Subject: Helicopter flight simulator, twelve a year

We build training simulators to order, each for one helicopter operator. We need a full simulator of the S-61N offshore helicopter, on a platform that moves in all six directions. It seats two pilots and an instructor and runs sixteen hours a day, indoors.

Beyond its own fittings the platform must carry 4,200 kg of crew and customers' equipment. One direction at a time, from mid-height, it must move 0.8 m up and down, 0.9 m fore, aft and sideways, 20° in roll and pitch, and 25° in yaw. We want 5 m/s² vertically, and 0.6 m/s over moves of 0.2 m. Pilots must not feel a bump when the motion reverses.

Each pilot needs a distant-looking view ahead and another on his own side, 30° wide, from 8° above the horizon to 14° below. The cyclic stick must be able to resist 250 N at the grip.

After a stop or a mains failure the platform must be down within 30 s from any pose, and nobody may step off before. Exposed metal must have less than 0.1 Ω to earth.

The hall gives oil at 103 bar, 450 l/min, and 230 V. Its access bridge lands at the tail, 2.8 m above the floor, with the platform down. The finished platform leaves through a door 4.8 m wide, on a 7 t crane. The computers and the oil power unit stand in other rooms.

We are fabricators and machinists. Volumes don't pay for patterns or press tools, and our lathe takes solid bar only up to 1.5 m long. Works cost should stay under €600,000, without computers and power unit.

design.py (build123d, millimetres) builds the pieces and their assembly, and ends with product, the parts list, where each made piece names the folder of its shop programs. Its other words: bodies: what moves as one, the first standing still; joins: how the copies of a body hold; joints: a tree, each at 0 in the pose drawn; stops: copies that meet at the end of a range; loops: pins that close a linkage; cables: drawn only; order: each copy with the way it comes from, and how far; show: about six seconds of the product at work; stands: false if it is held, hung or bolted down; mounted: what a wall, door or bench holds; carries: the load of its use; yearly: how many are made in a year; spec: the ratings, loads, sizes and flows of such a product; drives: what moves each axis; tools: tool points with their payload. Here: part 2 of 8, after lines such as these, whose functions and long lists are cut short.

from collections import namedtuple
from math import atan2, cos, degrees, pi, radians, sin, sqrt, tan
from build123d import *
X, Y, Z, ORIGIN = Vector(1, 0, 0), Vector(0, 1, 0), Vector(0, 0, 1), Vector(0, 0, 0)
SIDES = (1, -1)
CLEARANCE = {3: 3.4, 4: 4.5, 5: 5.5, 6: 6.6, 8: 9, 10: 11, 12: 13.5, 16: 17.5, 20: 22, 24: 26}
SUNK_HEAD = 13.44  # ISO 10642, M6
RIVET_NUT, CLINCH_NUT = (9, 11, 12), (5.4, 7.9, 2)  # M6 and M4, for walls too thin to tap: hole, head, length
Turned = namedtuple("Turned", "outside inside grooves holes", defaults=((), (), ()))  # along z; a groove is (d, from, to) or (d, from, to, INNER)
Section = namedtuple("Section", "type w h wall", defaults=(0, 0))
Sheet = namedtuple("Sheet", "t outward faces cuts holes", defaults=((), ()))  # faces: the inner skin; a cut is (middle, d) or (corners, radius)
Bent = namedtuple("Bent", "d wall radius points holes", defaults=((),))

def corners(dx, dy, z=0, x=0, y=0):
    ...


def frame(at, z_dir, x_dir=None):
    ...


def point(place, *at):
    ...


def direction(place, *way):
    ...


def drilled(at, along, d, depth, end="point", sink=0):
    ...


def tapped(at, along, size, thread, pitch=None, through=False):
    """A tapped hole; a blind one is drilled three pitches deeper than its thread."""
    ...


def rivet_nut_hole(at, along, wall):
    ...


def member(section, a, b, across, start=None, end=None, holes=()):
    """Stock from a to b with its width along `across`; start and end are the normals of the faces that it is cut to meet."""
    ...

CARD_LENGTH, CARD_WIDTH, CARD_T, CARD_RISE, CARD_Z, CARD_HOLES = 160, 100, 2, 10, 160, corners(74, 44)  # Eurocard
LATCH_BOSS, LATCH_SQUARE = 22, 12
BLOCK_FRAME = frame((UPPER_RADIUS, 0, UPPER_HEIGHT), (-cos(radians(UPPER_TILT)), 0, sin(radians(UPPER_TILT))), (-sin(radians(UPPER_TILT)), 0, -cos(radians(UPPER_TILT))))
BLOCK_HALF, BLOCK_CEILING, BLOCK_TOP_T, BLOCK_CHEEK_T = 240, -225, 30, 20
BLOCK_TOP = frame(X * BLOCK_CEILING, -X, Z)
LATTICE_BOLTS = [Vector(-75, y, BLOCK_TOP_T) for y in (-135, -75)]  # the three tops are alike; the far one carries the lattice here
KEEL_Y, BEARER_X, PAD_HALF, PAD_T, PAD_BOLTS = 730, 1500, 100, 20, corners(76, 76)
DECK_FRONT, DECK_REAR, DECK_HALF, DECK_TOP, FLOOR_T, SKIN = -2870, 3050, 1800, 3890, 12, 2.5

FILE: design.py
FASCIA_Z, NOSE_Z, TAPER_X, SKIRT_SEAM = 3670, 3770, -2390, 200
HEM_FRONT, HEM_REAR, HEM_HALF, HEM_Z = -2170, 2490, 800, 3310  # the skirt's lower edge
BEAM, EDGE_BOX, KEEL_BOX = Section("box", 60, 100, 6), Section("box", 60, 100, 8), Section("box", 100, 80, 5)
WEB_T, RIB_T, RIB_FLANGE = 8, 6, 44  # ribs and beams are as thick as the screws that they take
FRAME_TOP = DECK_TOP - FLOOR_T
BEAM_Z, BEAM_BOTTOM, BEAM_HALF = FRAME_TOP - BEAM.h / 2, FRAME_TOP - BEAM.h, DECK_HALF - BEAM.w
RIB_X = (-1700, -1050, -420, 110, 290, 940, 1650, 2350)
CROSS_X, END_X = (-2360, *RIB_X), (DECK_FRONT + BEAM.w / 2, DECK_REAR - BEAM.w / 2)
FLOOR_SEAMS = (DECK_FRONT, RIB_X[0], RIB_X[2], RIB_X[5], RIB_X[7], DECK_REAR)
FLOOR_EASE = 3  # the floor ends this far inside the frame's edges, which takes up the frame's tolerance; every hole in the frame is spotted through its plate after welding
FLOOR_SCREWS = [Vector(15 * (-1) ** k, y) for k, y in enumerate((-1540, -1460, -40, 40, 1460, 1540))]  # on each cross beam, to both sides of a seam
FASCIA_X, FASCIA_Y = (-2830, -2405, -2235, -1300, -1150, -970, -500, 60, 2520, 2960), (-1600, -850, -550, 550, 850, 1600)
LUG_X, LUG_BAR, LUG_Z, LUG_NOTCH = (-2320, -1060, 150), Section("rect", 80, 60), (3695, DECK_TOP + 5), (50, 3690)  # the notch in the skirt: half its width, its bottom
SIDE_LUGS = {s: [Pos(x, s * DECK_HALF, 0) * Rot(0, 0, 90 - 90 * s) for x in LUG_X] for s in SIDES}
TAIL_LUGS = [Pos(DECK_REAR, s * KEEL_Y, 0) * Rot(0, 0, -90) for s in SIDES]  # at the ends of the keel webs
lug_notch = lambda at, along: [at + along * k * LUG_NOTCH[0] + Z * z for k, z in ((-1, DECK_TOP), (-1, LUG_NOTCH[1]), (1, LUG_NOTCH[1]), (1, DECK_TOP))]
FASCIA_SCREWS = [Vector(x, DECK_HALF, BEAM_Z) for x in FASCIA_X]
LATTICE_X = (-2790, -2170, -1270)
STAY_SCREWS = [Vector(x, DECK_HALF, BEAM_Z + s * 25) for x in LATTICE_X for s in SIDES]
wall_tap = lambda at, along, size, box=BEAM: tapped(at, along, size, box.wall, through=True)
beam_taps = lambda box: [wall_tap(p + Z * FRAME_TOP, -Z, 6, box) for p in FLOOR_SCREWS]
CROSS_BEAM = member(BEAM, (0, -BEAM_HALF, BEAM_Z), (0, BEAM_HALF, BEAM_Z), X, holes=beam_taps(BEAM))
END_BEAM = member(EDGE_BOX, (0, -BEAM_HALF, BEAM_Z), (0, BEAM_HALF, BEAM_Z), X, holes=[
    *beam_taps(EDGE_BOX), *(wall_tap((BEAM.w / 2, y, BEAM_Z), -X, 6, EDGE_BOX) for y in FASCIA_Y)])
mirrored = lambda p, side: Vector(p.X, side * p.Y, p.Z)
EDGE_BEAMS = {s: member(EDGE_BOX, *((x, s * (DECK_HALF - BEAM.w / 2), BEAM_Z) for x in (DECK_FRONT, DECK_REAR)), Y,
                        holes=[wall_tap(mirrored(p, s), -Y * s, size, EDGE_BOX) for points, size in ((FASCIA_SCREWS, 6), (STAY_SCREWS * (s > 0), 8))
                               for p in points]) for s in SIDES}
KEEL_Z = HEM_Z - KEEL_BOX.h / 2
KEEL = member(KEEL_BOX, (-1100, 0, KEEL_Z), (2250, 0, KEEL_Z), Y)
BEARER = member(KEEL_BOX, *((BEARER_X, s * (KEEL_Y - KEEL_BOX.w / 2), KEEL_Z) for s in SIDES), X)
# The three slopes of the skirt, each in a frame at its lower edge: x up the slope, z into the deck
slope_frame = lambda hem, rise: frame(hem, Vector(rise).cross(Z).cross(Vector(rise)), rise)
SIDE_SLOPE = slope_frame((0, HEM_HALF, HEM_Z), (0, DECK_HALF - HEM_HALF, FASCIA_Z - HEM_Z))
FRONT_SLOPE = slope_frame((HEM_FRONT, 0, HEM_Z), (DECK_FRONT - HEM_FRONT, 0, NOSE_Z - HEM_Z))
REAR_SLOPE = slope_frame((HEM_REAR, 0, HEM_Z), (DECK_REAR - HEM_REAR, 0, FASCIA_Z - HEM_Z))
RIB_SCREWS, RIB_TIP = [point(SIDE_SLOPE, X * u) for u in (70, 530, 990)], point(SIDE_SLOPE, X * 1050)
RIB_HEEL, RIB_BACK = SIDE_SLOPE.position, -X * RIB_FLANGE / 2
under_window = lambda y: Vector(0, y, HEM_Z + 70 + (y - HEM_HALF) * (FASCIA_Z - HEM_Z) / (DECK_HALF - HEM_HALF))  # the rib's flange and this much of its web are a strut
RIB_WINDOW_Y, RIB_WINDOW_TOP, RIB_WINDOW_R = (840, 1430), BEAM_BOTTOM - 25, 55  # the air hoses pass here
RIB_WINDOW = [*(under_window(y) for y in RIB_WINDOW_Y), *(Vector(0, y, RIB_WINDOW_TOP) for y in RIB_WINDOW_Y[::-1])]
RIB = Sheet(RIB_T, X, [[RIB_BACK + p for p in (Vector(0, KEEL_Y + WEB_T / 2, HEM_Z), RIB_HEEL, RIB_TIP, Vector(0, RIB_TIP.Y, BEAM_BOTTOM),
                                               Vector(0, KEEL_Y + WEB_T / 2, BEAM_BOTTOM))],
                       [RIB_HEEL + RIB_BACK, RIB_TIP + RIB_BACK, RIB_TIP - RIB_BACK + X * 8, RIB_HEEL - RIB_BACK + X * 8]],
            [([RIB_BACK + p for p in RIB_WINDOW], RIB_WINDOW_R)], [tapped(p, direction(SIDE_SLOPE, Z), 6, RIB_T, through=True) for p in RIB_SCREWS])
STRIP_T, STRIP_SCREWS = 8, [Vector(u, 18 * s) for u, s in ((70, 1), (570, -1))]
STRIP = member(Section("rect", 60, STRIP_T), (20, 0, STRIP_T / 2), (620, 0, STRIP_T / 2), Y, holes=[tapped(p, Z, 6, STRIP_T, through=True) for p in STRIP_SCREWS])
web_edge = lambda slope: [point(slope, u, 0, STRIP_T) for u in (0, 640)]
RACK_X, WEB_WINDOW = (615, 1295), (500, 215, 40)  # ways for the cables: length, height, corner
WEB_WINDOWS = [Vector(x, 0, 3637.5) for x in (-1375, -735, *RACK_X)]
WEB = Sheet(WEB_T, Y, [[*web_edge(REAR_SLOPE), Vector(web_edge(REAR_SLOPE)[1].X, 0, BEAM_BOTTOM), Vector(DECK_FRONT + 20, 0, BEAM_BOTTOM), *web_edge(FRONT_SLOPE)[::-1],
                        Vector(HEM_FRONT + 40, 0, HEM_Z), Vector(HEM_REAR - 40, 0, HEM_Z)]],
            [([p + Vector(q.X, 0, q.Y) for q in corners(WEB_WINDOW[0] / 2, WEB_WINDOW[1] / 2)], WEB_WINDOW[2]) for p in WEB_WINDOWS])
between_webs = lambda box, at, across: member(box, *(Vector(at) + Y * s * (KEEL_Y - WEB_T / 2) for s in (-1, 1)), across)
# The leads and hoses under the floor are tied down on a tray
TRAY_FROM, TRAY_TO, TRAY_HALF, TRAY_Z, TRAY_T, TRAY_LIP, TRAY_BOX, TRAY_BEARERS = -1640, 1600, 290, 3545, 2.5, 45, Section("box", 60, 60, 5), (-1075, 230, 1575)
TRAY_LENGTH = (TRAY_TO - TRAY_FROM) / 3  # three lengths, each on a bearer, are welded end to end
TRAY_PATH = [(-TRAY_HALF, TRAY_Z + TRAY_LIP), (-TRAY_HALF, TRAY_Z), (TRAY_HALF, TRAY_Z), (TRAY_HALF, TRAY_Z + TRAY_LIP)]
tray_strip = lambda a, b: [Vector(x, *p) for x, p in ((TRAY_LENGTH / 2, a), (-TRAY_LENGTH / 2, a), (-TRAY_LENGTH / 2, b), (TRAY_LENGTH / 2, b))]
TRAY = Sheet(TRAY_T, -Z, [tray_strip(*TRAY_PATH[k : k + 2]) for k in (1, 0, 2)], [((x, y, TRAY_Z), 12) for x in (-360, 0, 360) for y in range(-250, 251, 100)])
TRAY_BEARER = between_webs(TRAY_BOX, Z * (TRAY_Z - TRAY_T - TRAY_BOX.h / 2), X)
# The hanging loom is clamped through the rear skirt to a beam of the frame
LOOM_D, LOOM_Y, LOOM_U, LOOM_BOX = (45, 45, 45, 45, 38, 38), [-640 + 62 * k for k in range(6)], 170, Section("box", 60, 60, 5)
LOOM_ENDS, LOOM_SCREWS = (LOOM_Y[0] - 55, LOOM_Y[-1] + 55), [Vector(LOOM_U, y) for y in (LOOM_Y[0] - 40, LOOM_Y[-1] + 40)]
LOOM_BEAM = between_webs(LOOM_BOX, (LOOM_U, 0, STRIP_T + LOOM_BOX.h / 2), X)
LOOM_PAD = member(STRIP.section, *((LOOM_U, y, STRIP_T / 2) for y in LOOM_ENDS), X, holes=[tapped(p, Z, 10, STRIP_T, through=True) for p in LOOM_SCREWS])
# A lug is welded on to its beam with 6 mm fillets, stands proud of floor and skirt, and takes an M24 hoist ring in its top. The platform is slung from a spreader
# frame with upright legs, by the four lugs beside the ribs and the pair on the tail; the foremost pair takes the tag lines
LUG = member(LUG_BAR, *((0, LUG_BAR.h / 2, z) for z in LUG_Z), X, holes=[tapped((0, LUG_BAR.h / 2, LUG_Z[1]), -Z, 24, 40)])
# A welded lattice of bars is screwed to the far edge beam. Its heel stands on the joint block, so that it props the deck's overhanging corner
LATTICE_BAR, LATTICE_FLAT, LATTICE_TOP, LATTICE_KNEE, LATTICE_LEVELS, LATTICE_FOOT_T = Section("rect", 30, 30), Section("rect", 6, 25), 3875, 3630, (3200, 3360), 10
LATTICE_HALF = LATTICE_BAR.w / 2
at_edge = lambda x, z, out=LATTICE_HALF: Vector(x, DECK_HALF + SKIN + out, z)
LATTICE_SEAT = Rot(0, 0, 120) * BLOCK_FRAME * BLOCK_TOP
LATTICE_FOOT = Sheet(LATTICE_FOOT_T, Z, [corners(35, 90, BLOCK_TOP_T, LATTICE_BOLTS[0].X, -140)], [(p, CLEARANCE[10]) for p in LATTICE_BOLTS])
LATTICE_HEEL = Plane(LATTICE_SEAT).offset(BLOCK_TOP_T + LATTICE_FOOT_T).intersect(Axis(at_edge(LATTICE_X[2], 0), Z))
lattice_post = lambda x, low, cut=None: member(LATTICE_BAR, at_edge(x, low), at_edge(x, LATTICE_TOP), Y, cut,
                                               holes=[drilled(p + Y * SKIN, Y, CLEARANCE[8], LATTICE_BAR.w, "through") for p in STAY_SCREWS if p.X == x])
LATTICE_STRUT = member(LATTICE_BAR, at_edge(LATTICE_X[0] + LATTICE_HALF, LATTICE_KNEE), at_edge(LATTICE_X[1] - LATTICE_HALF, LATTICE_LEVELS[0] + 5), Y, X, X)
STRUT_BACK = Plane(LATTICE_STRUT.place * frame(Y * LATTICE_HALF, Y))
LATTICE = {"Lattice hanger": lattice_post(LATTICE_X[0], LATTICE_KNEE - 25), "Lattice post": lattice_post(LATTICE_X[1], LATTICE_LEVELS[0] - LATTICE_HALF),
           "Lattice heel": lattice_post(LATTICE_X[2], LATTICE_HEEL.Z, direction(LATTICE_SEAT, Z)), "Lattice strut": LATTICE_STRUT,
           "Lattice rail": member(LATTICE_BAR, at_edge(LATTICE_X[1] + LATTICE_HALF, 0), at_edge(LATTICE_X[2] - LATTICE_HALF, 0), Y),
           "Lattice tie": member(LATTICE_BAR, STRUT_BACK.intersect(Axis(at_edge(0, LATTICE_LEVELS[1]), X)), at_edge(LATTICE_X[1] - LATTICE_HALF, LATTICE_LEVELS[1]), Y, STRUT_BACK.z_dir),
           "Lattice diagonal": member(LATTICE_FLAT, *(at_edge(x, z, -LATTICE_FLAT.w / 2) for x, z in zip((LATTICE_X[1], -1660), LATTICE_LEVELS)), Y)}


def side_skirt(side, front):
    """The fascia and the slope of one quarter of the skirt."""
    end, knee, hem = (DECK_FRONT, TAPER_X, HEM_FRONT) if front else (DECK_REAR, DECK_REAR, HEM_REAR)
    at = lambda x, y, z: Vector(x, side * y, z)
    fold = [at(SKIRT_SEAM, DECK_HALF, FASCIA_Z), at(knee, DECK_HALF, FASCIA_Z)]
    notches = [p for x in LUG_X for p in lug_notch(at(x, DECK_HALF, 0), X)][:-1]  # the last one runs out at the seam
    fascia = [*fold, *[at(end, DECK_HALF, NOSE_Z)] * front, at(end, DECK_HALF, DECK_TOP), *(notches if front else [at(SKIRT_SEAM, DECK_HALF, DECK_TOP)])]
    holes = [*((p + X * x, 8) for x in RIB_X for p in RIB_SCREWS), *((p, 8) for p in FASCIA_SCREWS), *((p, 10) for p in STAY_SCREWS * (side > 0))]
    return Sheet(SKIN, -Z, [[*fold, at(hem, HEM_HALF, HEM_Z), at(SKIRT_SEAM, HEM_HALF, HEM_Z)], fascia], [(mirrored(p, side), d) for p, d in holes if (p.X < SKIRT_SEAM) == front])


def end_skirt(slope, x, knee, cuts=()):
    """The front one has the two corner facets as well, and the rear one the notches for two lugs."""
    top, low = [Vector(x, s * DECK_HALF, knee) for s in SIDES], [slope.position + Y * s * HEM_HALF for s in SIDES]
    facets = [[top[k], low[k], Vector(TAPER_X, s * DECK_HALF, FASCIA_Z)] for k, s in enumerate(SIDES) if x < 0]
    holes = [*(point(slope, p + Y * s * KEEL_Y) for s in SIDES for p in STRIP_SCREWS), *(Vector(x, y, BEAM_Z) for y in FASCIA_Y)]
    notches = [p for s in (-1, 1) if x > 0 for p in lug_notch(Vector(x, s * KEEL_Y), Y)]
    fascia = [*top, Vector(x, -DECK_HALF, DECK_TOP), *notches, Vector(x, DECK_HALF, DECK_TOP)]
    return Sheet(SKIN, -Z, [[*top, *low[::-1]], fascia, *facets], [*((p, 8) for p in holes), *cuts])


DUCT_D, DUCT_FALL, DUCT_AT = 300, 30, (470, -1030)
CUFF = (280, 304, 60)
DUCT_WAY, DUCT_ROOT = Vector(cos(radians(DUCT_FALL)), 0, -sin(radians(DUCT_FALL))), point(REAR_SLOPE, *DUCT_AT, -SKIN)
DUCT_MOUTH = DUCT_ROOT + DUCT_WAY * 170
SPIGOT = member(Section("tube", 280, 0, 3), DUCT_ROOT, DUCT_MOUTH, Y, direction(REAR_SLOPE, Z))
# Behind the spigot four stubs share the air out: two hoses go to the amplifiers' rack, one to the other rack and one to the cockpit's nose
# The stubs are welded from outside, through their holes, before the spigot goes on
BRANCH_D, BRANCH_WALL, BRANCH_LENGTH, BRANCH_BEND, BRANCH_CUFF = 100, 2, 75, 310, (100, 108, 40)
BRANCH_ROOTS = [point(REAR_SLOPE, p) for p in corners(63, 56, 0, *DUCT_AT)]
BRANCH_STUB = member(Section("tube", BRANCH_D, 0, BRANCH_WALL), ORIGIN, -DUCT_WAY * BRANCH_LENGTH, Y, direction(REAR_SLOPE, Z))
OUTLET_FLANGE, OUTLET_SLEEVE, OUTLET_SCREWS = (170, 116, 3), (106, 45), [X * s * 70 for s in SIDES]
FRONT_SKIRT = end_skirt(FRONT_SLOPE, DECK_FRONT, NOSE_Z)
REAR_SKIRT = end_skirt(REAR_SLOPE, DECK_REAR, FASCIA_Z, [*((p, BRANCH_D - 2 * BRANCH_WALL) for p in BRANCH_ROOTS), *((point(REAR_SLOPE, p), 12) for p in LOOM_SCREWS)])
FLOOR_TAPS, FLOOR_HOLES, FLOOR_SLOTS = [], [], []  # whatever stands on the floor adds its screws and its cable ways
FLOOR_SLOT = (410, 64, 20)  # under each rack, and packed with foam round its cables


def floor_plate(k):
    start, end = max(FLOOR_SEAMS[k], DECK_FRONT + FLOOR_EASE), min(FLOOR_SEAMS[k + 1], DECK_REAR - FLOOR_EASE)
    top = lambda p: Vector(p.X, p.Y, DECK_TOP)
    screws = [p + X * x for x in (*CROSS_X, END_X[1]) for p in FLOOR_SCREWS] + [X * END_X[0] - p for p in FLOOR_SCREWS]
    return Sheet(FLOOR_T, -Z, [corners((end - start) / 2, DECK_HALF - FLOOR_EASE, DECK_TOP, (start + end) / 2)], [
            *((top(p), d) for p, d in (*FLOOR_HOLES, *((q, BRANCH_D + 4) for q in RACK_OUTLETS)) if start < p.X < end),
            *((corners(FLOOR_SLOT[0] / 2, FLOOR_SLOT[1] / 2, DECK_TOP, p.X, p.Y), FLOOR_SLOT[2]) for p in FLOOR_SLOTS if start < p.X < end)],
                 [*(drilled(top(p), -Z, CLEARANCE[6], FLOOR_T, "through", SUNK_HEAD) for p in screws if start < p.X < end),
                  *(tapped(top(p), -Z, 8, FLOOR_T, through=True) for p in FLOOR_TAPS if start < p.X < end)])


# ---- Rails, of tube 33.7 x 3.2, each drawn along x from its first leg
RAIL, RAIL_BEND, RAIL_HEIGHT, MID_RAIL, RAIL_Y, COPE_D, COPE_HORN = Section("tube", 33.7, 0, 3.2), 70, 1065, 520, 1740, 33.7, 7
SIDE_BAY, FRONT_BAY, REAR_BAY, GATE_BAY, RETURN = 650, 620, 400, 560, 160
SIDE_RAIL_X, REAR_RAIL_X, END_RAIL_Y = -1240, 2990, 1640
# One rail guards the front edge; its two ends splay forward to the deck's corners
NOSE_RAIL_X, NOSE_RAIL_HALF, NOSE_SPLAY, NOSE_BAYS = -2750, 1600, 30, 5
NOSE_LEG_X = NOSE_RAIL_X - (RAIL_Y - NOSE_RAIL_HALF) * tan(radians(NOSE_SPLAY))
NOSE_LEGS = [Vector(NOSE_LEG_X, -RAIL_Y), *(Vector(NOSE_RAIL_X, FRONT_BAY * (k - NOSE_BAYS / 2)) for k in range(NOSE_BAYS + 1)), Vector(NOSE_LEG_X, RAIL_Y)]
CORNER_BAY = (NOSE_LEGS[1] - NOSE_LEGS[0]).length
NOSE_HOOP = Bent(RAIL.w, RAIL.wall, RAIL_BEND, [p for s in (-1, 1) for p in (Vector(NOSE_LEG_X, s * RAIL_Y), Vector(NOSE_LEG_X, s * RAIL_Y, RAIL_HEIGHT),
                                                                             Vector(NOSE_RAIL_X, s * NOSE_RAIL_HALF, RAIL_HEIGHT))[::-s]])
RAIL_FOOT_T, RAIL_FOOT_SCREWS = 10, [Y * 38 * s for s in SIDES]
rail_hoop = lambda span, foot=0: Bent(RAIL.w, RAIL.wall, RAIL_BEND, [(0, 0, foot), (0, 0, RAIL_HEIGHT), (span, 0, RAIL_HEIGHT), (span, 0, foot)])
cope = lambda at, along: drilled(at - along * RAIL.w / 2, along, COPE_D, RAIL.w, "through")
mid_rail = lambda span: member(RAIL, (COPE_HORN, 0, MID_RAIL), (span - COPE_HORN, 0, MID_RAIL), Y, holes=[cope(Vector(x, 0, MID_RAIL), Z) for x in (0, span)])
RAIL_POST = member(RAIL, ORIGIN, Z * (RAIL_HEIGHT - COPE_HORN), X, holes=[cope(Z * RAIL_HEIGHT, X)])
REAR_SIDE_RAIL = Bent(RAIL.w, RAIL.wall, RAIL_BEND, [(0, 0, 0), (0, 0, RAIL_HEIGHT), (REAR_BAY + RETURN, 0, RAIL_HEIGHT), (REAR_BAY + RETURN, 0, MID_RAIL),
                                                     (REAR_BAY + COPE_HORN, 0, MID_RAIL)], [cope(Vector(REAR_BAY, 0, MID_RAIL), Z)])
# A gate shuts the gap in the rear rail, where the hall's bridge lands. It opens inward, until it meets the door post, and a sprung bolt locks it
GATE_POST_Y, GATE_HOOP, GATE_SWING, GATE_HINGE_Z = END_RAIL_Y - 2 * SIDE_BAY, rail_hoop(GATE_BAY, 15), 97, (4150, 4750)
GATE_GAP = GATE_POST_Y - GATE_BAY / 2  # between the middles of post and gate
GATE_PIVOT, GATE_STOP_AT = Vector(REAR_RAIL_X, GATE_GAP / 2 - GATE_POST_Y), Pos(REAR_RAIL_X, GATE_POST_Y, 4700)
GATE_LOCK, GATE_LOCK_SCREWS = (Vector(-62, -35, 0), Vector(-18, 110, 40)), [Vector(-52, y) for y in (-20, 95)]
GATE_BOLT_AT, GATE_BOLT_D, GATE_BOLT_THROW = Vector(-30, GATE_LOCK[0].Y, 20), 16, 45
GATE_STOP = Sheet(8, -Z, [[(-66, -35, 0), (RAIL.w / 2, -35, 0), (RAIL.w / 2, -85, 0), (45, -85, 0), (45, 30, 0), (-14, 114, 0), (-66, 114, 0)]], [(ORIGIN, RAIL.w + 0.1)],
                  [tapped(p, -Z, 6, 8, through=True) for p in GATE_LOCK_SCREWS])

# ---- Instructor's cabin: a welded aluminium frame with a bonded skin
CABIN_FRONT, CABIN_REAR, CABIN_HALF, CABIN_HEM, KNEE_Z, ROOF_HALF, ROOF_Z = 200, 2400, 1810, 3640, 4950, 1430, 6190
CABIN_BOX, SILL, SILL_SCREW = Section("box", 50, 50, 3), Section("rect", 110, 10), 85
CABIN_MID, SILL_TOP, LEAN = CABIN_BOX.w / 2, DECK_TOP + SILL.h, atan2(CABIN_HALF - ROOF_HALF, ROOF_Z - KNEE_Z)
HOOP_X = (CABIN_FRONT + CABIN_MID, (CABIN_FRONT + CABIN_REAR) / 2, CABIN_REAR - CABIN_MID)
KNEE, EAVE = Vector(0, CABIN_HALF - CABIN_MID, KNEE_Z - CABIN_MID * tan(LEAN / 2)), Vector(0, ROOF_HALF - CABIN_MID * tan(radians(45) - LEAN / 2), ROOF_Z - CABIN_MID)
RAFTER_WAY = (EAVE - KNEE).normalized()
CABIN_POST = member(CABIN_BOX, (0, KNEE.Y, SILL_TOP), KNEE, X, end=Z + RAFTER_WAY)
RAFTER = member(CABIN_BOX, KNEE, EAVE, X, Z + RAFTER_WAY, RAFTER_WAY - Y)
CEILING_SCREWS = [Y * s * 150 for s in SIDES]  # for a lamp or the loudspeaker under each roof beam
CEILING = [Pos(x, 0, EAVE.Z - CABIN_MID) for x in HOOP_X]
ROOF_BEAM = member(CABIN_BOX, EAVE, mirrored(EAVE, -1), X, RAFTER_WAY - Y, mirrored(RAFTER_WAY, -1) + Y,
                   [rivet_nut_hole(p + Z * (EAVE.Z - CABIN_MID), Z, CABIN_BOX.wall) for p in CEILING_SCREWS])
STRINGER = member(CABIN_BOX, X * CABIN_MID, X * (HOOP_X[1] - HOOP_X[0] - CABIN_MID), Y)
WALL_POST = member(CABIN_BOX, Z * SILL_TOP, Z * (ROOF_Z - CABIN_BOX.h), X)
DOOR_HALF, DOOR_TOP, PORTAL_HALF, PORTAL_TOP = 400, 5900, 900, 5290
PORTAL_LINTEL = member(CABIN_BOX, *((0, s * PORTAL_HALF, PORTAL_TOP + CABIN_MID) for s in (-1, 1)), X)
SIDE_SILL_SCREWS = [Vector(x, CABIN_HALF - SILL_SCREW) for x in (-900, -500, -150, 150, 500, 900)]

END_SILL_SCREWS = [Vector(SILL_SCREW, y) for y in (-1400, -600, 600, 1400)]
sill_holes = lambda points: [drilled(p + Z * SILL_TOP, -Z, 10, SILL.h, "through") for p in points]
SIDE_SILL = member(SILL, *((s * (CABIN_REAR - CABIN_FRONT) / 2, CABIN_HALF - SILL.w / 2, SILL_TOP - SILL.h / 2) for s in (-1, 1)), Y, holes=sill_holes(SIDE_SILL_SCREWS))
END_SILL = member(SILL, *((SILL.w / 2, s * (CABIN_HALF - SILL.w), SILL_TOP - SILL.h / 2) for s in (-1, 1)), X, holes=sill_holes(END_SILL_SCREWS))
SKIN_HALF = (CABIN_REAR - CABIN_FRONT) / 2 + SKIN
skin_strip = lambda a, b: [Vector(s * SKIN_HALF, *p) for s, p in ((1, a), (-1, a), (-1, b), (1, b))]
CABIN_SIDE = Sheet(SKIN, Y, [skin_strip((CABIN_HALF, CABIN_HEM), (CABIN_HALF, KNEE_Z)), skin_strip((CABIN_HALF, KNEE_Z), (ROOF_HALF, ROOF_Z))])
CABIN_ROOF = Sheet(SKIN, Z, [skin_strip((ROOF_HALF, ROOF_Z), (-ROOF_HALF, ROOF_Z))],
                   [(corners(16, 120, ROOF_Z, i * x, k * 900), 15) for x in (120, 180, 240) for i in SIDES for k in SIDES])  # the air leaves here
DRIP = member(Section("angle", 20, 90, 3), *((s * SKIN_HALF, CABIN_HALF - 3, CABIN_HEM - 55) for s in (-1, 1)), Y)


def end_wall(half, top):
    """An end of the cabin, with an opening that reaches down to the floor."""
    right = [(half, top), (half, DECK_TOP), (CABIN_HALF, DECK_TOP), (CABIN_HALF, KNEE_Z), (ROOF_HALF, ROOF_Z)]
    return Sheet(SKIN, X, [[Vector(0, s * y, z) for s in SIDES for y, z in right[::s]]])


# The door and all that the cabin holds. The door opens inward, clear of the landing; it is drawn in a frame with +x into the cabin
DOOR_FRAME = Pos(2 * HOOP_X[2], 0, 0) * Rot(0, 0, 180)
DOOR_T, DOOR_GAP, DOOR_LAP, HINGE_Z, KNUCKLE_D, HINGE_LEAF = 6, 1, 20, (4200, 5600), 16, 4
DOOR_X, HINGE_Y = CABIN_REAR + DOOR_GAP, DOOR_HALF + DOOR_LAP + 12
HINGE_AT = Vector(DOOR_X + DOOR_T + KNUCKLE_D / 2 + 1, HINGE_Y, 0)
DOOR_SWING, BUFFER_D = 90, 40
DOOR_BUFFER = point(DOOR_FRAME, HINGE_AT.X + 550, HINGE_Y - (HINGE_AT.X - DOOR_X - DOOR_T) + BUFFER_D / 2, DECK_TOP)
# The latch needs no current: its tongue, which is also the outside handle, turns behind the door post
LATCH, LATCH_FLANGE_T, LATCH_SCREWS = frame((DOOR_X + DOOR_T, -350, 5200), X, -Y), 8, [Y * s * 40 for s in SIDES]
LATCH_REACH, TONGUE_T, TONGUE_WIDTH, TONGUE_ENDS = DOOR_T + DOOR_GAP + CABIN_BOX.w + SKIN + 0.1, 8, 32, (-110, 90)
HINGE_SCREWS = {leaf: [Vector(0, y, s * 30) for s in SIDES] for leaf, y in (("fixed", 30), ("door", -45))}
LOCK_AT, LOCK_SCREWS = Vector(DOOR_X, -250, DOOR_TOP), [Y * 70 * s for s in SIDES]
PULL_SCREWS = [Vector(DOOR_X, -330, 4950 + s * 90) for s in SIDES]
OUTER_PULL = Vector(0, 0, -300)  # a second handle draws the door shut from without
ARMATURE_SCREWS = [LOCK_AT - Z * 24 + Y * 40 * s for s in SIDES]
DOOR = Sheet(DOOR_T, X, [[Vector(DOOR_X, s * (DOOR_HALF + DOOR_LAP), z) for s, z in ((1, DECK_TOP + 15), (1, DOOR_TOP + DOOR_LAP), (-1, DOOR_TOP + DOOR_LAP), (-1, DECK_TOP + 15))]],
             [*((p, CLEARANCE[6]) for p in (*PULL_SCREWS, *(p + OUTER_PULL for p in PULL_SCREWS), *ARMATURE_SCREWS)), (point(LATCH, -Z * DOOR_T), LATCH_BOSS + 0.5)],
             [tapped(p, X, 6, DOOR_T, through=True) for p in (*(q + Vector(DOOR_X, HINGE_Y, z) for z in HINGE_Z for q in HINGE_SCREWS["door"]),
                                                              *(point(LATCH, q - Z * DOOR_T) for q in LATCH_SCREWS))])
REAR_WALL = end_wall(DOOR_HALF, DOOR_TOP)
HINGE_PLATE = Sheet(10, -X, [[Vector(0, DOOR_HALF + CABIN_BOX.w + y, z) for y, z in ((0, -50), (40, -50), (40, 50), (0, 50))]],
                    holes=[tapped(p + Y * HINGE_Y, -X, 6, 10, through=True) for p in HINGE_SCREWS["fixed"]])
LOCK_LEAD = Vector(0, -LOCK_AT.Y, DOOR_TOP)
DOOR_LINTEL = member(CABIN_BOX, *((0, s * DOOR_HALF, DOOR_TOP + CABIN_MID) for s in (-1, 1)), X,
                     holes=[*(rivet_nut_hole(LOCK_LEAD + p, Z, CABIN_BOX.wall) for p in LOCK_SCREWS), drilled(LOCK_LEAD, Z, 16, CABIN_BOX.h, "through")])
# Racks for 19 inch panels (IEC 60297): x toward the front, which faces the gangway
RACK_HALF, RACK_DEPTH, RACK_OPENING, RACK_BASE_T, UNIT, PANEL_HALF, PANEL_SCREW = 270, 640, 225, 10, 44.45, 241.3, 232.55
RACK_BAYS = [RACK_BASE_T + 60 + (3 + 6 * k) * UNIT for k in range(4)]  # the middles of four bays of 6 units
BAY_SCREWS = [Vector(0, i * PANEL_SCREW, k * 95.25) for i in SIDES for k in SIDES]
RACK_PLAN = [(0, RACK_OPENING), (0, RACK_HALF), (-RACK_DEPTH, RACK_HALF), (-RACK_DEPTH, RACK_HALF - 45)]
upright = lambda a, b, low, high: [Vector(*p, z) for p, z in ((a, low), (b, low), (b, high), (a, high))]
RACK_MID = RACK_BAYS[0] / 2 + RACK_BAYS[-1] / 2
RACK_BACK_SCREWS = [Vector(-RACK_DEPTH - SKIN, s * (RACK_HALF - 22), RACK_MID + z) for s in SIDES for z in (-500, 0, 500)]  # the back comes off, and a gangway runs behind it
RACK_SIDE = Sheet(SKIN, Y, [upright(RACK_PLAN[k], RACK_PLAN[k + 1], RACK_BASE_T, 2 * RACK_MID - RACK_BASE_T) for k in (1, 0, 2)],
                  [(p + Z * z, 7) for z in RACK_BAYS for p in BAY_SCREWS if p.Y > 0], [rivet_nut_hole(p, X, SKIN) for p in RACK_BACK_SCREWS if p.Y > 0])
UNIT_HALF_HEIGHT, RUNNER_ENDS = 125, (-15, -295)
RACK_RUNNER = member(Section("angle", 75, 25, 3), *((x, RACK_HALF, -UNIT_HALF_HEIGHT - 3) for x in RUNNER_ENDS), -Y)
STRIP_Y, RACK_STRIP_T, CARD_PANEL_T, EARTH_STUD = RACK_OPENING + 8, 6, 4, Vector(25, 190)
RACK_STUDS = [EARTH_STUD, Vector(EARTH_STUD.X, -122)]  # the second takes the lead to the keel
RACK_STRIP = member(Section("rect", RACK_STRIP_T, 16), *((-RACK_STRIP_T / 2, STRIP_Y, RACK_MID + s * 12 * UNIT) for s in (-1, 1)), X,
                    holes=[tapped(p + Z * z, -X, 6, RACK_STRIP_T, through=True) for z in RACK_BAYS for p in BAY_SCREWS if p.Y > 0])
RACK_TOP_Z = 2 * RACK_MID - RACK_BASE_T
RACK_BACK = Sheet(SKIN, -X, [upright(*((-RACK_DEPTH - SKIN, s * (RACK_HALF - 6)) for s in SIDES), RACK_BASE_T + 2, RACK_TOP_Z - 2)], [(p, 7) for p in RACK_BACK_SCREWS])
# Cables and cooling air come up through the well behind the units, and the air leaves by the slots in the top
RACK_SCREWS, RACK_WELL, RACK_CABLES, RACK_AIR = corners(RACK_DEPTH / 2 + 30, RACK_HALF - 40, x=-RACK_DEPTH / 2), corners(165, 215, x=-450), -435, (-545, 120)
RACK_BASE = Sheet(RACK_BASE_T, Z, [corners(RACK_DEPTH / 2 + 50, RACK_HALF + 12, x=-RACK_DEPTH / 2)], [*((p, 10) for p in RACK_SCREWS), (RACK_WELL, 30)],
                  [tapped(p, Z, 6, RACK_BASE_T, through=True) for p in RACK_STUDS])
RACK_TOP = Sheet(SKIN, Z, [corners(RACK_DEPTH / 2 + 8, RACK_HALF + 8, RACK_TOP_Z, -RACK_DEPTH / 2)], [(corners(10, 190, RACK_TOP_Z, x), 8) for x in (-120, -170, -220, -270)])
PANEL_CARDS, PANEL_RELAY = [frame((0, s * 105, 62), -X, Y) for s in SIDES], frame((0, 0, -62), -X, -Y)
CARD_PANEL = Sheet(CARD_PANEL_T, X, [upright((0, PANEL_HALF), (0, -PANEL_HALF), 0.4 - 3 * UNIT, 3 * UNIT - 0.4)], [(p, 7) for p in BAY_SCREWS],
                   [tapped(point(card, p), X, 4, CARD_PANEL_T, through=True) for card in (*PANEL_CARDS, PANEL_RELAY) for p in CARD_HOLES])
RACKS = [frame((x, -660, DECK_TOP), Z, Y) for x in RACK_X]
RACK_OUTLETS = [point(RACKS[k], RACK_AIR[0], s * RACK_AIR[1], 0) for k, s in ((1, -1), (1, 1), (0, 1))]
# Console: x toward the instructor
DESK_HALF, DESK_DEPTH, DESK_HEIGHT, DESK_T, DESK_FOOT = 550, 650, 740, 3, 50
DESK = frame((1300, 1020, DECK_TOP), Z, -Y)
MONITORS, MONITOR_SCREWS = [Vector(-430, s * 250 + 30) for s in SIDES], corners(130, 130)
DESK_STOP, DESK_KEYS, PANEL_SIZE, PANEL_SCREWS = Vector(-90, -460), Vector(-110, 30), (146, 400), corners(65, 190)
DESK_HOLE, DESK_EARTH = 60, Vector(-DESK_DEPTH, -100, 420)
DESK_SCREWS = [Vector(x, DESK_HALF + DESK_FOOT - 20) for x in (-60, 60 - DESK_DEPTH)]
DESK_BACK_SCREWS = [Vector(25 - DESK_DEPTH, y) for y in (-480, -160, 160, 480)]  # the back goes down to the floor, and braces the desk against the surge
desk_strip = lambda a, b: [Vector(x, s * DESK_HALF, z) for s, (x, z) in ((1, a), (-1, a), (-1, b), (1, b))]
DESK_TOP = Sheet(DESK_T, Z, [desk_strip((0, DESK_HEIGHT), (-DESK_DEPTH, DESK_HEIGHT)), desk_strip((-DESK_DEPTH, DESK_HEIGHT), (-DESK_DEPTH, DESK_T)),
                             desk_strip((0, DESK_HEIGHT), (0, DESK_HEIGHT - 60)), desk_strip((-DESK_DEPTH, DESK_T), (DESK_FOOT - DESK_DEPTH, DESK_T))],
                 [*((m + p + Z * DESK_HEIGHT, CLEARANCE[6]) for m in MONITORS for p in MONITOR_SCREWS), *((m + Z * DESK_HEIGHT, DESK_HOLE) for m in MONITORS),
                  (DESK_STOP + Z * DESK_HEIGHT, 22.5), (corners(56, 178, DESK_HEIGHT, DESK_KEYS.X, DESK_KEYS.Y), 4), *((p + Z * DESK_T, 10) for p in DESK_BACK_SCREWS)],
                 [*(drilled(DESK_KEYS + p + Z * DESK_HEIGHT, Z, CLINCH_NUT[0], DESK_T, "through") for p in PANEL_SCREWS),
                  tapped(DESK_EARTH - X * DESK_T, X, 6, DESK_T, through=True)])
DESK_END = Sheet(DESK_T, Y, [upright((0, DESK_HALF), (-DESK_DEPTH, DESK_HALF), 0, DESK_HEIGHT + DESK_T), corners(DESK_DEPTH / 2, DESK_FOOT / 2, 0, -DESK_DEPTH / 2,
        DESK_HALF + DESK_FOOT / 2)], [(p, 10) for p in DESK_SCREWS])
SEAT_SCREWS, SEAT_RAIL_T, SEAT_CORNER, PILOT_PAN, INSTRUCTOR_PAN = corners(330, 190, x=-45), 10, -150, 120, 400  # the corner is where pan and back meet
CHAIR = frame((1300, 640, DECK_TOP), Z, Y)

# ---- Cockpit shell. Each pilot has a window ahead and one on his quarter, fanned about his eye; a facet's reach is its distance from there
PILOT_X, PILOT_Y, FAN, COCKPIT_HALF, COCKPIT_REAR = -820, 520, 45, 1200, CABIN_FRONT - SKIN  # the eyes are 770 above the seats, at z = 5000
NOSE_FOOT, NOSE_TOP, COAMING, BROW = (1060, DECK_TOP), (1060, 4350), (720, 4660), (600, 5300)  # reach and height
CROWN_X, CROWN_Z, BROW_X = -400, 5350, -530
FACETS = [Pos(PILOT_X, s * PILOT_Y, 0) * Rot(0, 0, -s * a) for a in (0, FAN) for s in SIDES]


def fan_line(reach, z):
    """The four corners of the front at one height, from right to left; the two forward facets are one flat."""
    right = [(PILOT_X - (reach - (COCKPIT_HALF - PILOT_Y) * sin(radians(FAN))) / cos(radians(FAN)), COCKPIT_HALF), (PILOT_X - reach, PILOT_Y + reach * tan(radians(FAN / 2)))]
    return [Vector(x, s * y, z) for s in SIDES for x, y in right[::s]]


fan_band = lambda low, high: [[low[k], low[k + 1], high[k + 1], high[k]] for k in (1, 0, 2)]
SCREEN = slope_frame((-COAMING[0], 0, COAMING[1]), (COAMING[0] - BROW[0], 0, BROW[1] - COAMING[1]))
# A window opens from 10 degrees above the horizon to 17 below: it frames the display's image, and its brow hides the tube's face and the beamsplitter's upper ledge
SCREEN_SIZE, PANE_T, PANE_LAP = (125, 460, 230, 222), 5, 18  # from and to, up the slope; half-widths there
screen_outline = lambda lap: [Vector(u + k * lap, s * (half + lap)) for u, half, k, s in ((SCREEN_SIZE[0], SCREEN_SIZE[2], -1, 1), (SCREEN_SIZE[1], SCREEN_SIZE[3], 1, 1),
        (SCREEN_SIZE[1], SCREEN_SIZE[3], 1, -1), (SCREEN_SIZE[0], SCREEN_SIZE[2], -1, -1))]
NOSE = Sheet(SKIN, -X, fan_band(fan_line(NOSE_FOOT[0], DECK_TOP + 3), fan_line(*NOSE_TOP)))
BONNET = Sheet(SKIN, -X, fan_band(fan_line(*NOSE_TOP), fan_line(*tuple(Vector(COAMING) + (Vector(NOSE_TOP) - Vector(COAMING)).normalized() * 1.5)[:2])))  # 1.5 for the weld
HOOD_TIES = [Vector(615, s * 170) for s in SIDES]  # two screws tie the mouth of each hood to its window frame
WINDSCREEN = Sheet(SKIN, -X, fan_band(fan_line(*COAMING), fan_line(*BROW)), [*(([point(facet * SCREEN, p) for p in screen_outline(0)], 40) for facet in FACETS),
                                                                             *((point(facet * SCREEN, p), 8) for facet in FACETS for p in HOOD_TIES)])
FRONT_PANE = Sheet(PANE_T, -Z, [screen_outline(PANE_LAP)])
across_roof = lambda x, z: [Vector(x, s * COCKPIT_HALF, z) for s in SIDES]
ROOF_LINES = [across_roof(COCKPIT_REAR, CROWN_Z), across_roof(CROWN_X, CROWN_Z), across_roof(BROW_X, BROW[1])]
COCKPIT_ROOF = Sheet(SKIN, Z, [[*ROOF_LINES[0], *ROOF_LINES[1][::-1]]])
COCKPIT_BROW = Sheet(SKIN, Z, [[*ROOF_LINES[2], *fan_line(*BROW)[::-1]], [*ROOF_LINES[1], *ROOF_LINES[2][::-1]]])  # welded to the roof along the top of its step
WINDOW = ((-200, 4250), (-200, 5190), (-860, 5190), (-1010, 4250))
SIDE_PANE = Sheet(PANE_T, Y, [[Vector(x + PANE_LAP * (1 if x > -500 else -1), 0, z + PANE_LAP * (1 if z > 5000 else -1)) for x, z in WINDOW]])
SIDE_FLANGE, SIDE_SCREWS = 45, [Vector(x, COCKPIT_HALF + 28) for x in (-1520, -850, -330, 40)]
GRAB_SCREWS = [Vector(-415 + s * 135, COCKPIT_HALF, 4125) for s in SIDES]
SIDE_KNOB, SIDE_VENT = Vector(85, COCKPIT_HALF, 4310), [Vector(75 + p.X, COCKPIT_HALF, 5260 + p.Y) for p in corners(42, 12)]


def cockpit_side(side):
    foot = [Vector(COCKPIT_REAR, COCKPIT_HALF, DECK_TOP), fan_line(*NOSE_FOOT)[0]]
    wall = [*foot, *(fan_line(*level)[0] for level in (NOSE_TOP, COAMING, BROW)), *(line[0] for line in ROOF_LINES[::-1])]
    flange = [*foot, *(p + Y * SIDE_FLANGE for p in foot[::-1])]
    own = lambda points: [mirrored(p, side) for p in points]
    cuts = [(own(Vector(x, COCKPIT_HALF, z) for x, z in WINDOW), 25), (own(SIDE_VENT), 10), *((p, CLEARANCE[6]) for p in own([*GRAB_SCREWS, SIDE_KNOB])),
            *((p + Z * DECK_TOP, 10) for p in own(SIDE_SCREWS))]
    return Sheet(SKIN, Y * side, [own(wall), own(flange)], cuts)


FORMER_BOX, FORMER_X = Section("box", 40, 40, 3), (150, -140)
FORMER_CORNER = Vector(0, COCKPIT_HALF - FORMER_BOX.w / 2, CROWN_Z - FORMER_BOX.w / 2)
FORMER_POST = member(FORMER_BOX, (0, FORMER_CORNER.Y, DECK_TOP + 5), FORMER_CORNER, X, end=Z - Y)
FORMER_BEAM = member(FORMER_BOX, FORMER_CORNER, mirrored(FORMER_CORNER, -1), X, Z - Y, Z + Y)

# ---- Flying controls under a raised floor, and the panels
RAISED_Z, RAISED_T, CONTROL_Z = 4110, 10, 3995
HIP_X = PILOT_X + 60  # the corner of a pilot's seat: it has 1070 of headroom, the cyclic grip 400 ahead and the treads 950
CYCLIC_X, COLLECTIVE_X, PEDAL_X, SEAT_X, COLLECTIVE_Y = HIP_X - 380, HIP_X + 290, HIP_X - 860, HIP_X + SEAT_CORNER, [s * PILOT_Y - 285 for s in SIDES]
LOADER_FLANGE, LOADER_FLANGE_T, LOADER_LENGTH, LOADER_SCREWS, STUB_D, STUB_LENGTH, STUB_PIN = 130, 10, 80, corners(50, 50), 24.9, 30, 16
STUB_ROOT, LOADER_BEARING = LOADER_LENGTH + 2, (25, 47, 12)  # ISO 15, 6005
HUB_PIN, STICK_PIN_D = 10, 6  # ISO 8752: the spring pins leave the controls no lost motion
STUB_HOLE = drilled((STUB_D / 2, 0, STUB_ROOT + STUB_PIN), -X, HUB_PIN, STUB_D, "through")
IDLER_SEATS, IDLER_SHAFT_D, IDLER_BORE = (14, LOADER_LENGTH - LOADER_BEARING[2]), LOADER_BEARING[0] + 0.01, LOADER_BEARING[1] - 0.01  # k5 and M7
IDLER_HOUSING = Turned([(165, 0, 1), (165, LOADER_FLANGE_T, 1), (66, LOADER_FLANGE_T), (66, LOADER_LENGTH, 1)],
                       [(IDLER_BORE, 0, 1), (IDLER_BORE, IDLER_SEATS[0] + 12), (40, IDLER_SEATS[0] + 12), (40, IDLER_SEATS[1]), (IDLER_BORE, IDLER_SEATS[1]),
                        (IDLER_BORE, LOADER_LENGTH, 0.5)],
                       holes=[drilled(p, Z, CLEARANCE[8], LOADER_FLANGE_T, "through") for p in LOADER_SCREWS])
IDLER_SPINDLE = Turned([(IDLER_SHAFT_D, IDLER_SEATS[0] + 0.5, 0.5), (IDLER_SHAFT_D, IDLER_SEATS[0] + 12), (24.6, IDLER_SEATS[0] + 13), (24.6, IDLER_SEATS[1] - 1),
                        (IDLER_SHAFT_D, IDLER_SEATS[1]), (IDLER_SHAFT_D, LOADER_LENGTH),
                        (31, LOADER_LENGTH), (31, STUB_ROOT), (STUB_D, STUB_ROOT), (STUB_D, STUB_ROOT + STUB_LENGTH, 1)], holes=[tapped(Z * (IDLER_SEATS[0] + 0.5), Z, 8, 16),
                                STUB_HOLE])
IDLER_GAP = (IDLER_SEATS[0] + LOADER_BEARING[2], IDLER_SEATS[1])  # the end screw clamps the inner rings on this sleeve, and not through the balls
IDLER_SPACER = Turned([(31, z, 0.5) for z in IDLER_GAP], [(LOADER_BEARING[0] + 0.2, z, 0.5) for z in IDLER_GAP])
IDLER_WASHER = Turned([(31, -3, 0.5), (31, 0)], [(CLEARANCE[8], -3), (CLEARANCE[8], 0)])
HUB_D, HUB_LENGTH, SOCKET_BAR, STICK_D = 40, 36, Section("rect", 40, 40), 25
cross_pin = lambda at, along, d=HUB_PIN: drilled(at - along * HUB_D / 2, along, d, HUB_D, "through")
SHAFT_HUB = member(Section("rect", HUB_D, HUB_D), ORIGIN, Z * HUB_LENGTH, X, holes=[drilled(ORIGIN, Z, STICK_D, HUB_LENGTH, "through"), cross_pin(Z * STUB_PIN, X)])
SHAFT_HALF, BRACKET_T, BRACKET_FOOT = 840, 8, 60
CONTROL_SHAFT = member(Section("box", 36, 36, 3), -Y * SHAFT_HALF, Y * SHAFT_HALF, X)
BRACKET_Y = SHAFT_HALF + HUB_LENGTH + STUB_ROOT
BRACKET_SCREWS = [Vector(s * 65, BRACKET_Y - BRACKET_FOOT + 18) for s in SIDES]
LOADER_BRACKET = Sheet(BRACKET_T, Y, [upright((85, BRACKET_Y), (-85, BRACKET_Y), DECK_TOP + BRACKET_T, CONTROL_Z + 70), corners(85, BRACKET_FOOT / 2, DECK_TOP + BRACKET_T, 0,
        BRACKET_Y - BRACKET_FOOT / 2)],
                       [(p + Z * (DECK_TOP + BRACKET_T), 10) for p in BRACKET_SCREWS], [tapped((p.X, BRACKET_Y, CONTROL_Z + p.Y), Y, 8, BRACKET_T, through=True)
                               for p in LOADER_SCREWS])
STICK_PLATE = Sheet(8, Z, [corners(65, 65)], holes=[tapped(p, Z, 8, 8, through=True) for p in LOADER_SCREWS])
STICK_BASE_X = CYCLIC_X - CONTROL_SHAFT.section.w / 2 - STICK_PLATE.t
STICK_X, SOCKET_TOP, SOCKET_DEPTH, SOCKET_PIN, LINK_ARM = STICK_BASE_X - STUB_ROOT - HUB_D / 2, 190, 60, 25, 55
TOP_SOCKET = [drilled(Z * SOCKET_TOP, -Z, STICK_D + 0.1, SOCKET_DEPTH), cross_pin(Z * (SOCKET_TOP - SOCKET_PIN), Y, STICK_PIN_D)]
STICK_SOCKET = member(SOCKET_BAR, -Z * 25, Z * SOCKET_TOP, X, holes=[*TOP_SOCKET, drilled(X * HUB_D / 2, -X, STICK_D, HUB_D, "through"),
                                                                     cross_pin(X * (HUB_D / 2 - STUB_PIN), Y), tapped((-HUB_D / 2, 0, LINK_ARM), X, 8, 16)])
LEVER_SOCKET = member(SOCKET_BAR, Z * CONTROL_SHAFT.section.h / 2, Z * SOCKET_TOP, X, holes=TOP_SOCKET)
STICK_PIN = [drilled((0, -STICK_D / 2, SOCKET_TOP - SOCKET_PIN), Y, STICK_PIN_D, STICK_D, "through")]
STICK_FOOT, STICK_WALL, GRIP_DEPTH = (0, 0, SOCKET_TOP - SOCKET_DEPTH + 2), 3, 110
CYCLIC_STICK = Bent(STICK_D, STICK_WALL, 75, [STICK_FOOT, (0, 0, 310), (110, 0, 480), (110, 0, 620)], STICK_PIN)
COLLECTIVE_LEVER = Bent(STICK_D, STICK_WALL, 75, [STICK_FOOT, (0, 0, 280), (-640, 0, 390)], STICK_PIN)
LINK_T, SHOULDER = 12, (10, 12.2, 13)  # ISO 7379, 10 x 12, M8: diameter, length, thread
TIE_LINK = member(Section("rect", 25, LINK_T), (0, -PILOT_Y - 14, LINK_T / 2), (0, PILOT_Y + 14, LINK_T / 2), X,
                  holes=[drilled(Y * s * PILOT_Y, Z, SHOULDER[0], LINK_T, "through") for s in SIDES])
PEDAL_TOP, PEDAL_ARM, PEDAL_ARM_Z, PEDAL_T = 180, 120, 50, 8
POST_TOP = PEDAL_TOP - HUB_LENGTH  # above it stands a stub for the hub of the pedal bar
PEDAL_POST = Turned([(HUB_D, 0, 1), (HUB_D, POST_TOP, 1), (STUB_D, POST_TOP), (STUB_D, POST_TOP + STUB_LENGTH, 1)],
                    [(STICK_D, 0, 0.5), (STICK_D, STUB_LENGTH + 4), (0, STUB_LENGTH + 4), (0, POST_TOP + STUB_LENGTH)],
                    holes=[cross_pin(Z * STUB_PIN, X), STUB_HOLE._replace(at=Vector(STUB_D / 2, 0, POST_TOP + STUB_PIN))])
TREADS = [[Vector(-60, s * y) for y in (90, 190)] for s in SIDES]
PEDAL_BAR = Sheet(PEDAL_T, Z, [[Vector(30, 190), *TREADS[0][::-1], Vector(-30, 70), Vector(-30, -70), *TREADS[1], Vector(30, -190)],
                               *([*edge, *(p + Vector(-60, 0, 130) for p in edge[::-1])] for edge in TREADS)])
TOE_BRAKES, TOE_PAD = [slope_frame((-60, s * 140, 0), (-60, 0, 130)) * Pos(105, 0, PEDAL_T) for s in SIDES], (60, 80, 10)
STOOL_T, STOOL_TOP, SEAM_Y = 6, RAISED_Z - RAISED_T, 180
STOOL_SCREWS, STOOL_TAPS = ([Vector(x, s * 50) for s in SIDES] for x in (32, -28))
STOOL_ROWS = ((-50, (-1050, -560, -170, SEAM_Y, 560, 1050)), (-800, (-1050, -520, -170, SEAM_Y, 520, 1050)), (-1000, (740,)), (-1400, (-520, SEAM_Y, 520)),
              (-1500, (-1050, 1050)), (-1790, (-600, SEAM_Y, 700)))
STOOLS = [Pos(x, y, 0) * Rot(0, 0, 90 * (y in (-1050, -170, 1050))) for x, row in STOOL_ROWS for y in row]  # eight stand lengthwise, and take the surge
stool_strip = lambda a, b: [Vector(x, s * 75, z) for s, (x, z) in ((1, a), (-1, a), (-1, b), (1, b))]
STOOL_PATH = [(50, DECK_TOP), (0, DECK_TOP), (0, STOOL_TOP - STOOL_T), (-50, STOOL_TOP - STOOL_T)]
STOOL = Sheet(STOOL_T, X, [stool_strip(*STOOL_PATH[k : k + 2]) for k in (1, 0, 2)], [(p + Z * DECK_TOP, 10) for p in STOOL_SCREWS],
              [tapped(p + Z * STOOL_TOP, -Z, 6, STOOL_T, through=True) for p in STOOL_TAPS])
PILOT_SEATS = [frame((SEAT_X, s * PILOT_Y, RAISED_Z), Z, -X) for s in SIDES]
# The main panel stands on the centre console and on a cheek at each end
CONSOLE_FROM, CONSOLE_TO, CONSOLE_HALF, CONSOLE_TOP, PANEL_HALF_WIDTH, PANEL_HEIGHT = -1520, -800, 105, 4505, 750, 260
CONSOLE_X, CONSOLE_KEYS, CONSOLE_STOP = (CONSOLE_FROM + CONSOLE_TO) / 2, frame((CONSOLE_TO - 310, 0, CONSOLE_TOP), Z, Y), Vector(CONSOLE_TO - 55, 0, CONSOLE_TOP)
CONSOLE_WELL = Vector(-1400, 0)
CONSOLE_SCREWS = [Vector(s * 300, CONSOLE_HALF + 24) for s in SIDES]
CONSOLE_SIDE = Sheet(SKIN, Y, [upright(*((s * (CONSOLE_TO - CONSOLE_X), CONSOLE_HALF) for s in SIDES), RAISED_Z, CONSOLE_TOP + SKIN),
                               corners(CONSOLE_TO - CONSOLE_X, 20, RAISED_Z, 0, CONSOLE_HALF + 20)], [(p + Z * RAISED_Z, CLEARANCE[6]) for p in CONSOLE_SCREWS])
console_strip = lambda a, b: [Vector(x, s * CONSOLE_HALF, z) for s, (x, z) in ((1, a), (-1, a), (-1, b), (1, b))]
panel_window = lambda place: ([point(place, p) for p in corners(56, 178)], 4)
clinch_holes = lambda place, points=PANEL_SCREWS: [drilled(point(place, p), direction(place, Z), CLINCH_NUT[0], SKIN, "through") for p in points]
CONSOLE_LID = Sheet(SKIN, Z, [console_strip((CONSOLE_FROM, CONSOLE_TOP), (CONSOLE_TO - SKIN, CONSOLE_TOP)), console_strip((CONSOLE_TO - SKIN, CONSOLE_TOP),
        (CONSOLE_TO - SKIN, RAISED_Z + 10))],
                    [panel_window(CONSOLE_KEYS), (CONSOLE_STOP, 22.5), ((CONSOLE_FROM + 40, 0, CONSOLE_TOP), 50)], clinch_holes(CONSOLE_KEYS))
PANEL_X, PANEL_LOW = CONSOLE_FROM + 140, CONSOLE_TOP + 2 * SKIN
PANEL_LEAN, PANEL_FLANGES = 40, (60, 80)
PANEL_PATH = [(PANEL_X - PANEL_FLANGES[0], PANEL_LOW), (PANEL_X, PANEL_LOW), *((PANEL_X - PANEL_LEAN - back, PANEL_LOW + PANEL_HEIGHT) for back in (0, PANEL_FLANGES[1]))]
PANEL_FACE = slope_frame((PANEL_X, 0, PANEL_LOW), (-PANEL_LEAN, 0, PANEL_HEIGHT))
CLUSTERS, CLUSTER_SIZE, CLUSTER_SCREWS = [PANEL_FACE * Pos(132, y, 0) for y in (-PILOT_Y, 0, PILOT_Y)], (220, 420), corners(101, 200)
panel_strip = lambda a, b: [Vector(x, s * PANEL_HALF_WIDTH, z) for s, (x, z) in ((1, a), (-1, a), (-1, b), (1, b))]
MAIN_PANEL = Sheet(SKIN, X, [panel_strip(*PANEL_PATH[k : k + 2]) for k in (1, 0, 2)], [([point(place, p) for p in corners(92, 190)], 4) for place in CLUSTERS],
                   [h for place in CLUSTERS for h in clinch_holes(place, CLUSTER_SCREWS)])
PANEL_CHEEK_T, PANEL_CHEEK_FOOT, PANEL_CHEEK_X, PANEL_TOP = 4, 45, PANEL_X - PANEL_LEAN - PANEL_FLANGES[1] / 2, PANEL_LOW + PANEL_HEIGHT + SKIN
panel_cheek_half = lambda z: PANEL_FLANGES[1] / 2 + SKIN + (PANEL_TOP - z) * PANEL_LEAN / PANEL_HEIGHT  # its edges lean as the panel does
PANEL_CHEEK_SCREWS = [Vector(x, PANEL_HALF_WIDTH + 24, RAISED_Z) for x in (-120, 0, 120)]
PANEL_CHEEKS = [Pos(PANEL_CHEEK_X, 0, 0) * Rot(0, 0, 90 - 90 * s) for s in SIDES]
PANEL_CHEEK = Sheet(PANEL_CHEEK_T, Y, [[Vector(s * panel_cheek_half(z), PANEL_HALF_WIDTH, z) for s, z in ((1, RAISED_Z), (-1, RAISED_Z), (-1, PANEL_TOP), (1, PANEL_TOP))],
                                       corners(panel_cheek_half(RAISED_Z), PANEL_CHEEK_FOOT / 2, RAISED_Z, 0, PANEL_HALF_WIDTH + PANEL_CHEEK_FOOT / 2)],
                    [(p, CLEARANCE[6]) for p in PANEL_CHEEK_SCREWS])
# The overhead panel carries its keys, the two engines' speed selectors and the rotor brake
OVERHEAD_X, OVERHEAD_Z = -1060, BROW[1] - 70
OVERHEAD_KEYS = frame((OVERHEAD_X + 110, 0, OVERHEAD_Z), -Z, X)
QUADRANTS = {name: frame((OVERHEAD_X - 90, y, OVERHEAD_Z), -Z, X) for name, y in (("left engine", -40), ("right engine", 40), ("rotor brake", 150))}
QUADRANT_BODY, QUADRANT_SCREWS, QUADRANT_PIVOT, QUADRANT_SWING = (130, 36, 45), [X * s * 76 for s in SIDES], 25, 25
overhead_strip = lambda a, b: [Vector(OVERHEAD_X + x, s * 240, z) for s, (x, z) in ((1, a), (-1, a), (-1, b), (1, b))]
OVERHEAD_PATH = [(-210, BROW[1]), (-210, OVERHEAD_Z), (210, OVERHEAD_Z), (210, BROW[1])]
OVERHEAD = Sheet(SKIN, -Z, [overhead_strip(*OVERHEAD_PATH[k : k + 2]) for k in (1, 0, 2)],
                 [panel_window(OVERHEAD_KEYS), *(([point(place, p) for p in corners(QUADRANT_BODY[0] / 2 + 2, QUADRANT_BODY[1] / 2 + 2)], 3) for place in QUADRANTS.values())],
                 [*clinch_holes(OVERHEAD_KEYS), *(h for place in QUADRANTS.values() for h in clinch_holes(place, QUADRANT_SCREWS))])
RAISED_EDGE = ((190, 1155), (-1660, 1155), (-1865, 950))
NOSE_OUTLET = Vector(-1560, -900, RAISED_Z)  # the cockpit's air comes in here
# Each of the four loaders lies under a small hatch of its own, clear of seat and console. Those round the cyclic and the pedals are split, so that the controls stay in place
HATCH_T, SIDE_OPENING, SIDE_HATCHES = 5, (170, 115), [Pos(x - 75, 945, RAISED_Z) for x in (COLLECTIVE_X, CYCLIC_X)]
SPLIT_OPENING, SPLIT_HATCH_WIDTH, HATCH_LAP, STICK_WAY, PEDAL_WAY = (88, 140), 165, 22, (60, 58), 35  # all from the middle
SIDE_HATCH_SCREWS = corners(SIDE_OPENING[0] - 20, SIDE_OPENING[1] + HATCH_LAP / 2)
STICK_HATCH_SCREWS, PEDAL_HATCH_SCREWS = [Vector(s * 75, 153) for s in SIDES], [Vector(102, y) for y in (30, 153)]  # the pedals' lie behind the bar
hatch_halves = lambda x: [Pos(x, PILOT_Y, RAISED_Z), Pos(x, PILOT_Y, RAISED_Z + HATCH_T) * Rot(180, 0, 0)]
STICK_HATCHES, PEDAL_HATCHES = hatch_halves(STICK_X), hatch_halves(PEDAL_X)
HATCH_SCREWS = [Vector(*tuple(point(place, p))[:2], RAISED_Z) for places, screws in ((SIDE_HATCHES, SIDE_HATCH_SCREWS), (STICK_HATCHES, STICK_HATCH_SCREWS),
                                                                                      (PEDAL_HATCHES, PEDAL_HATCH_SCREWS)) for place in places for p in screws]
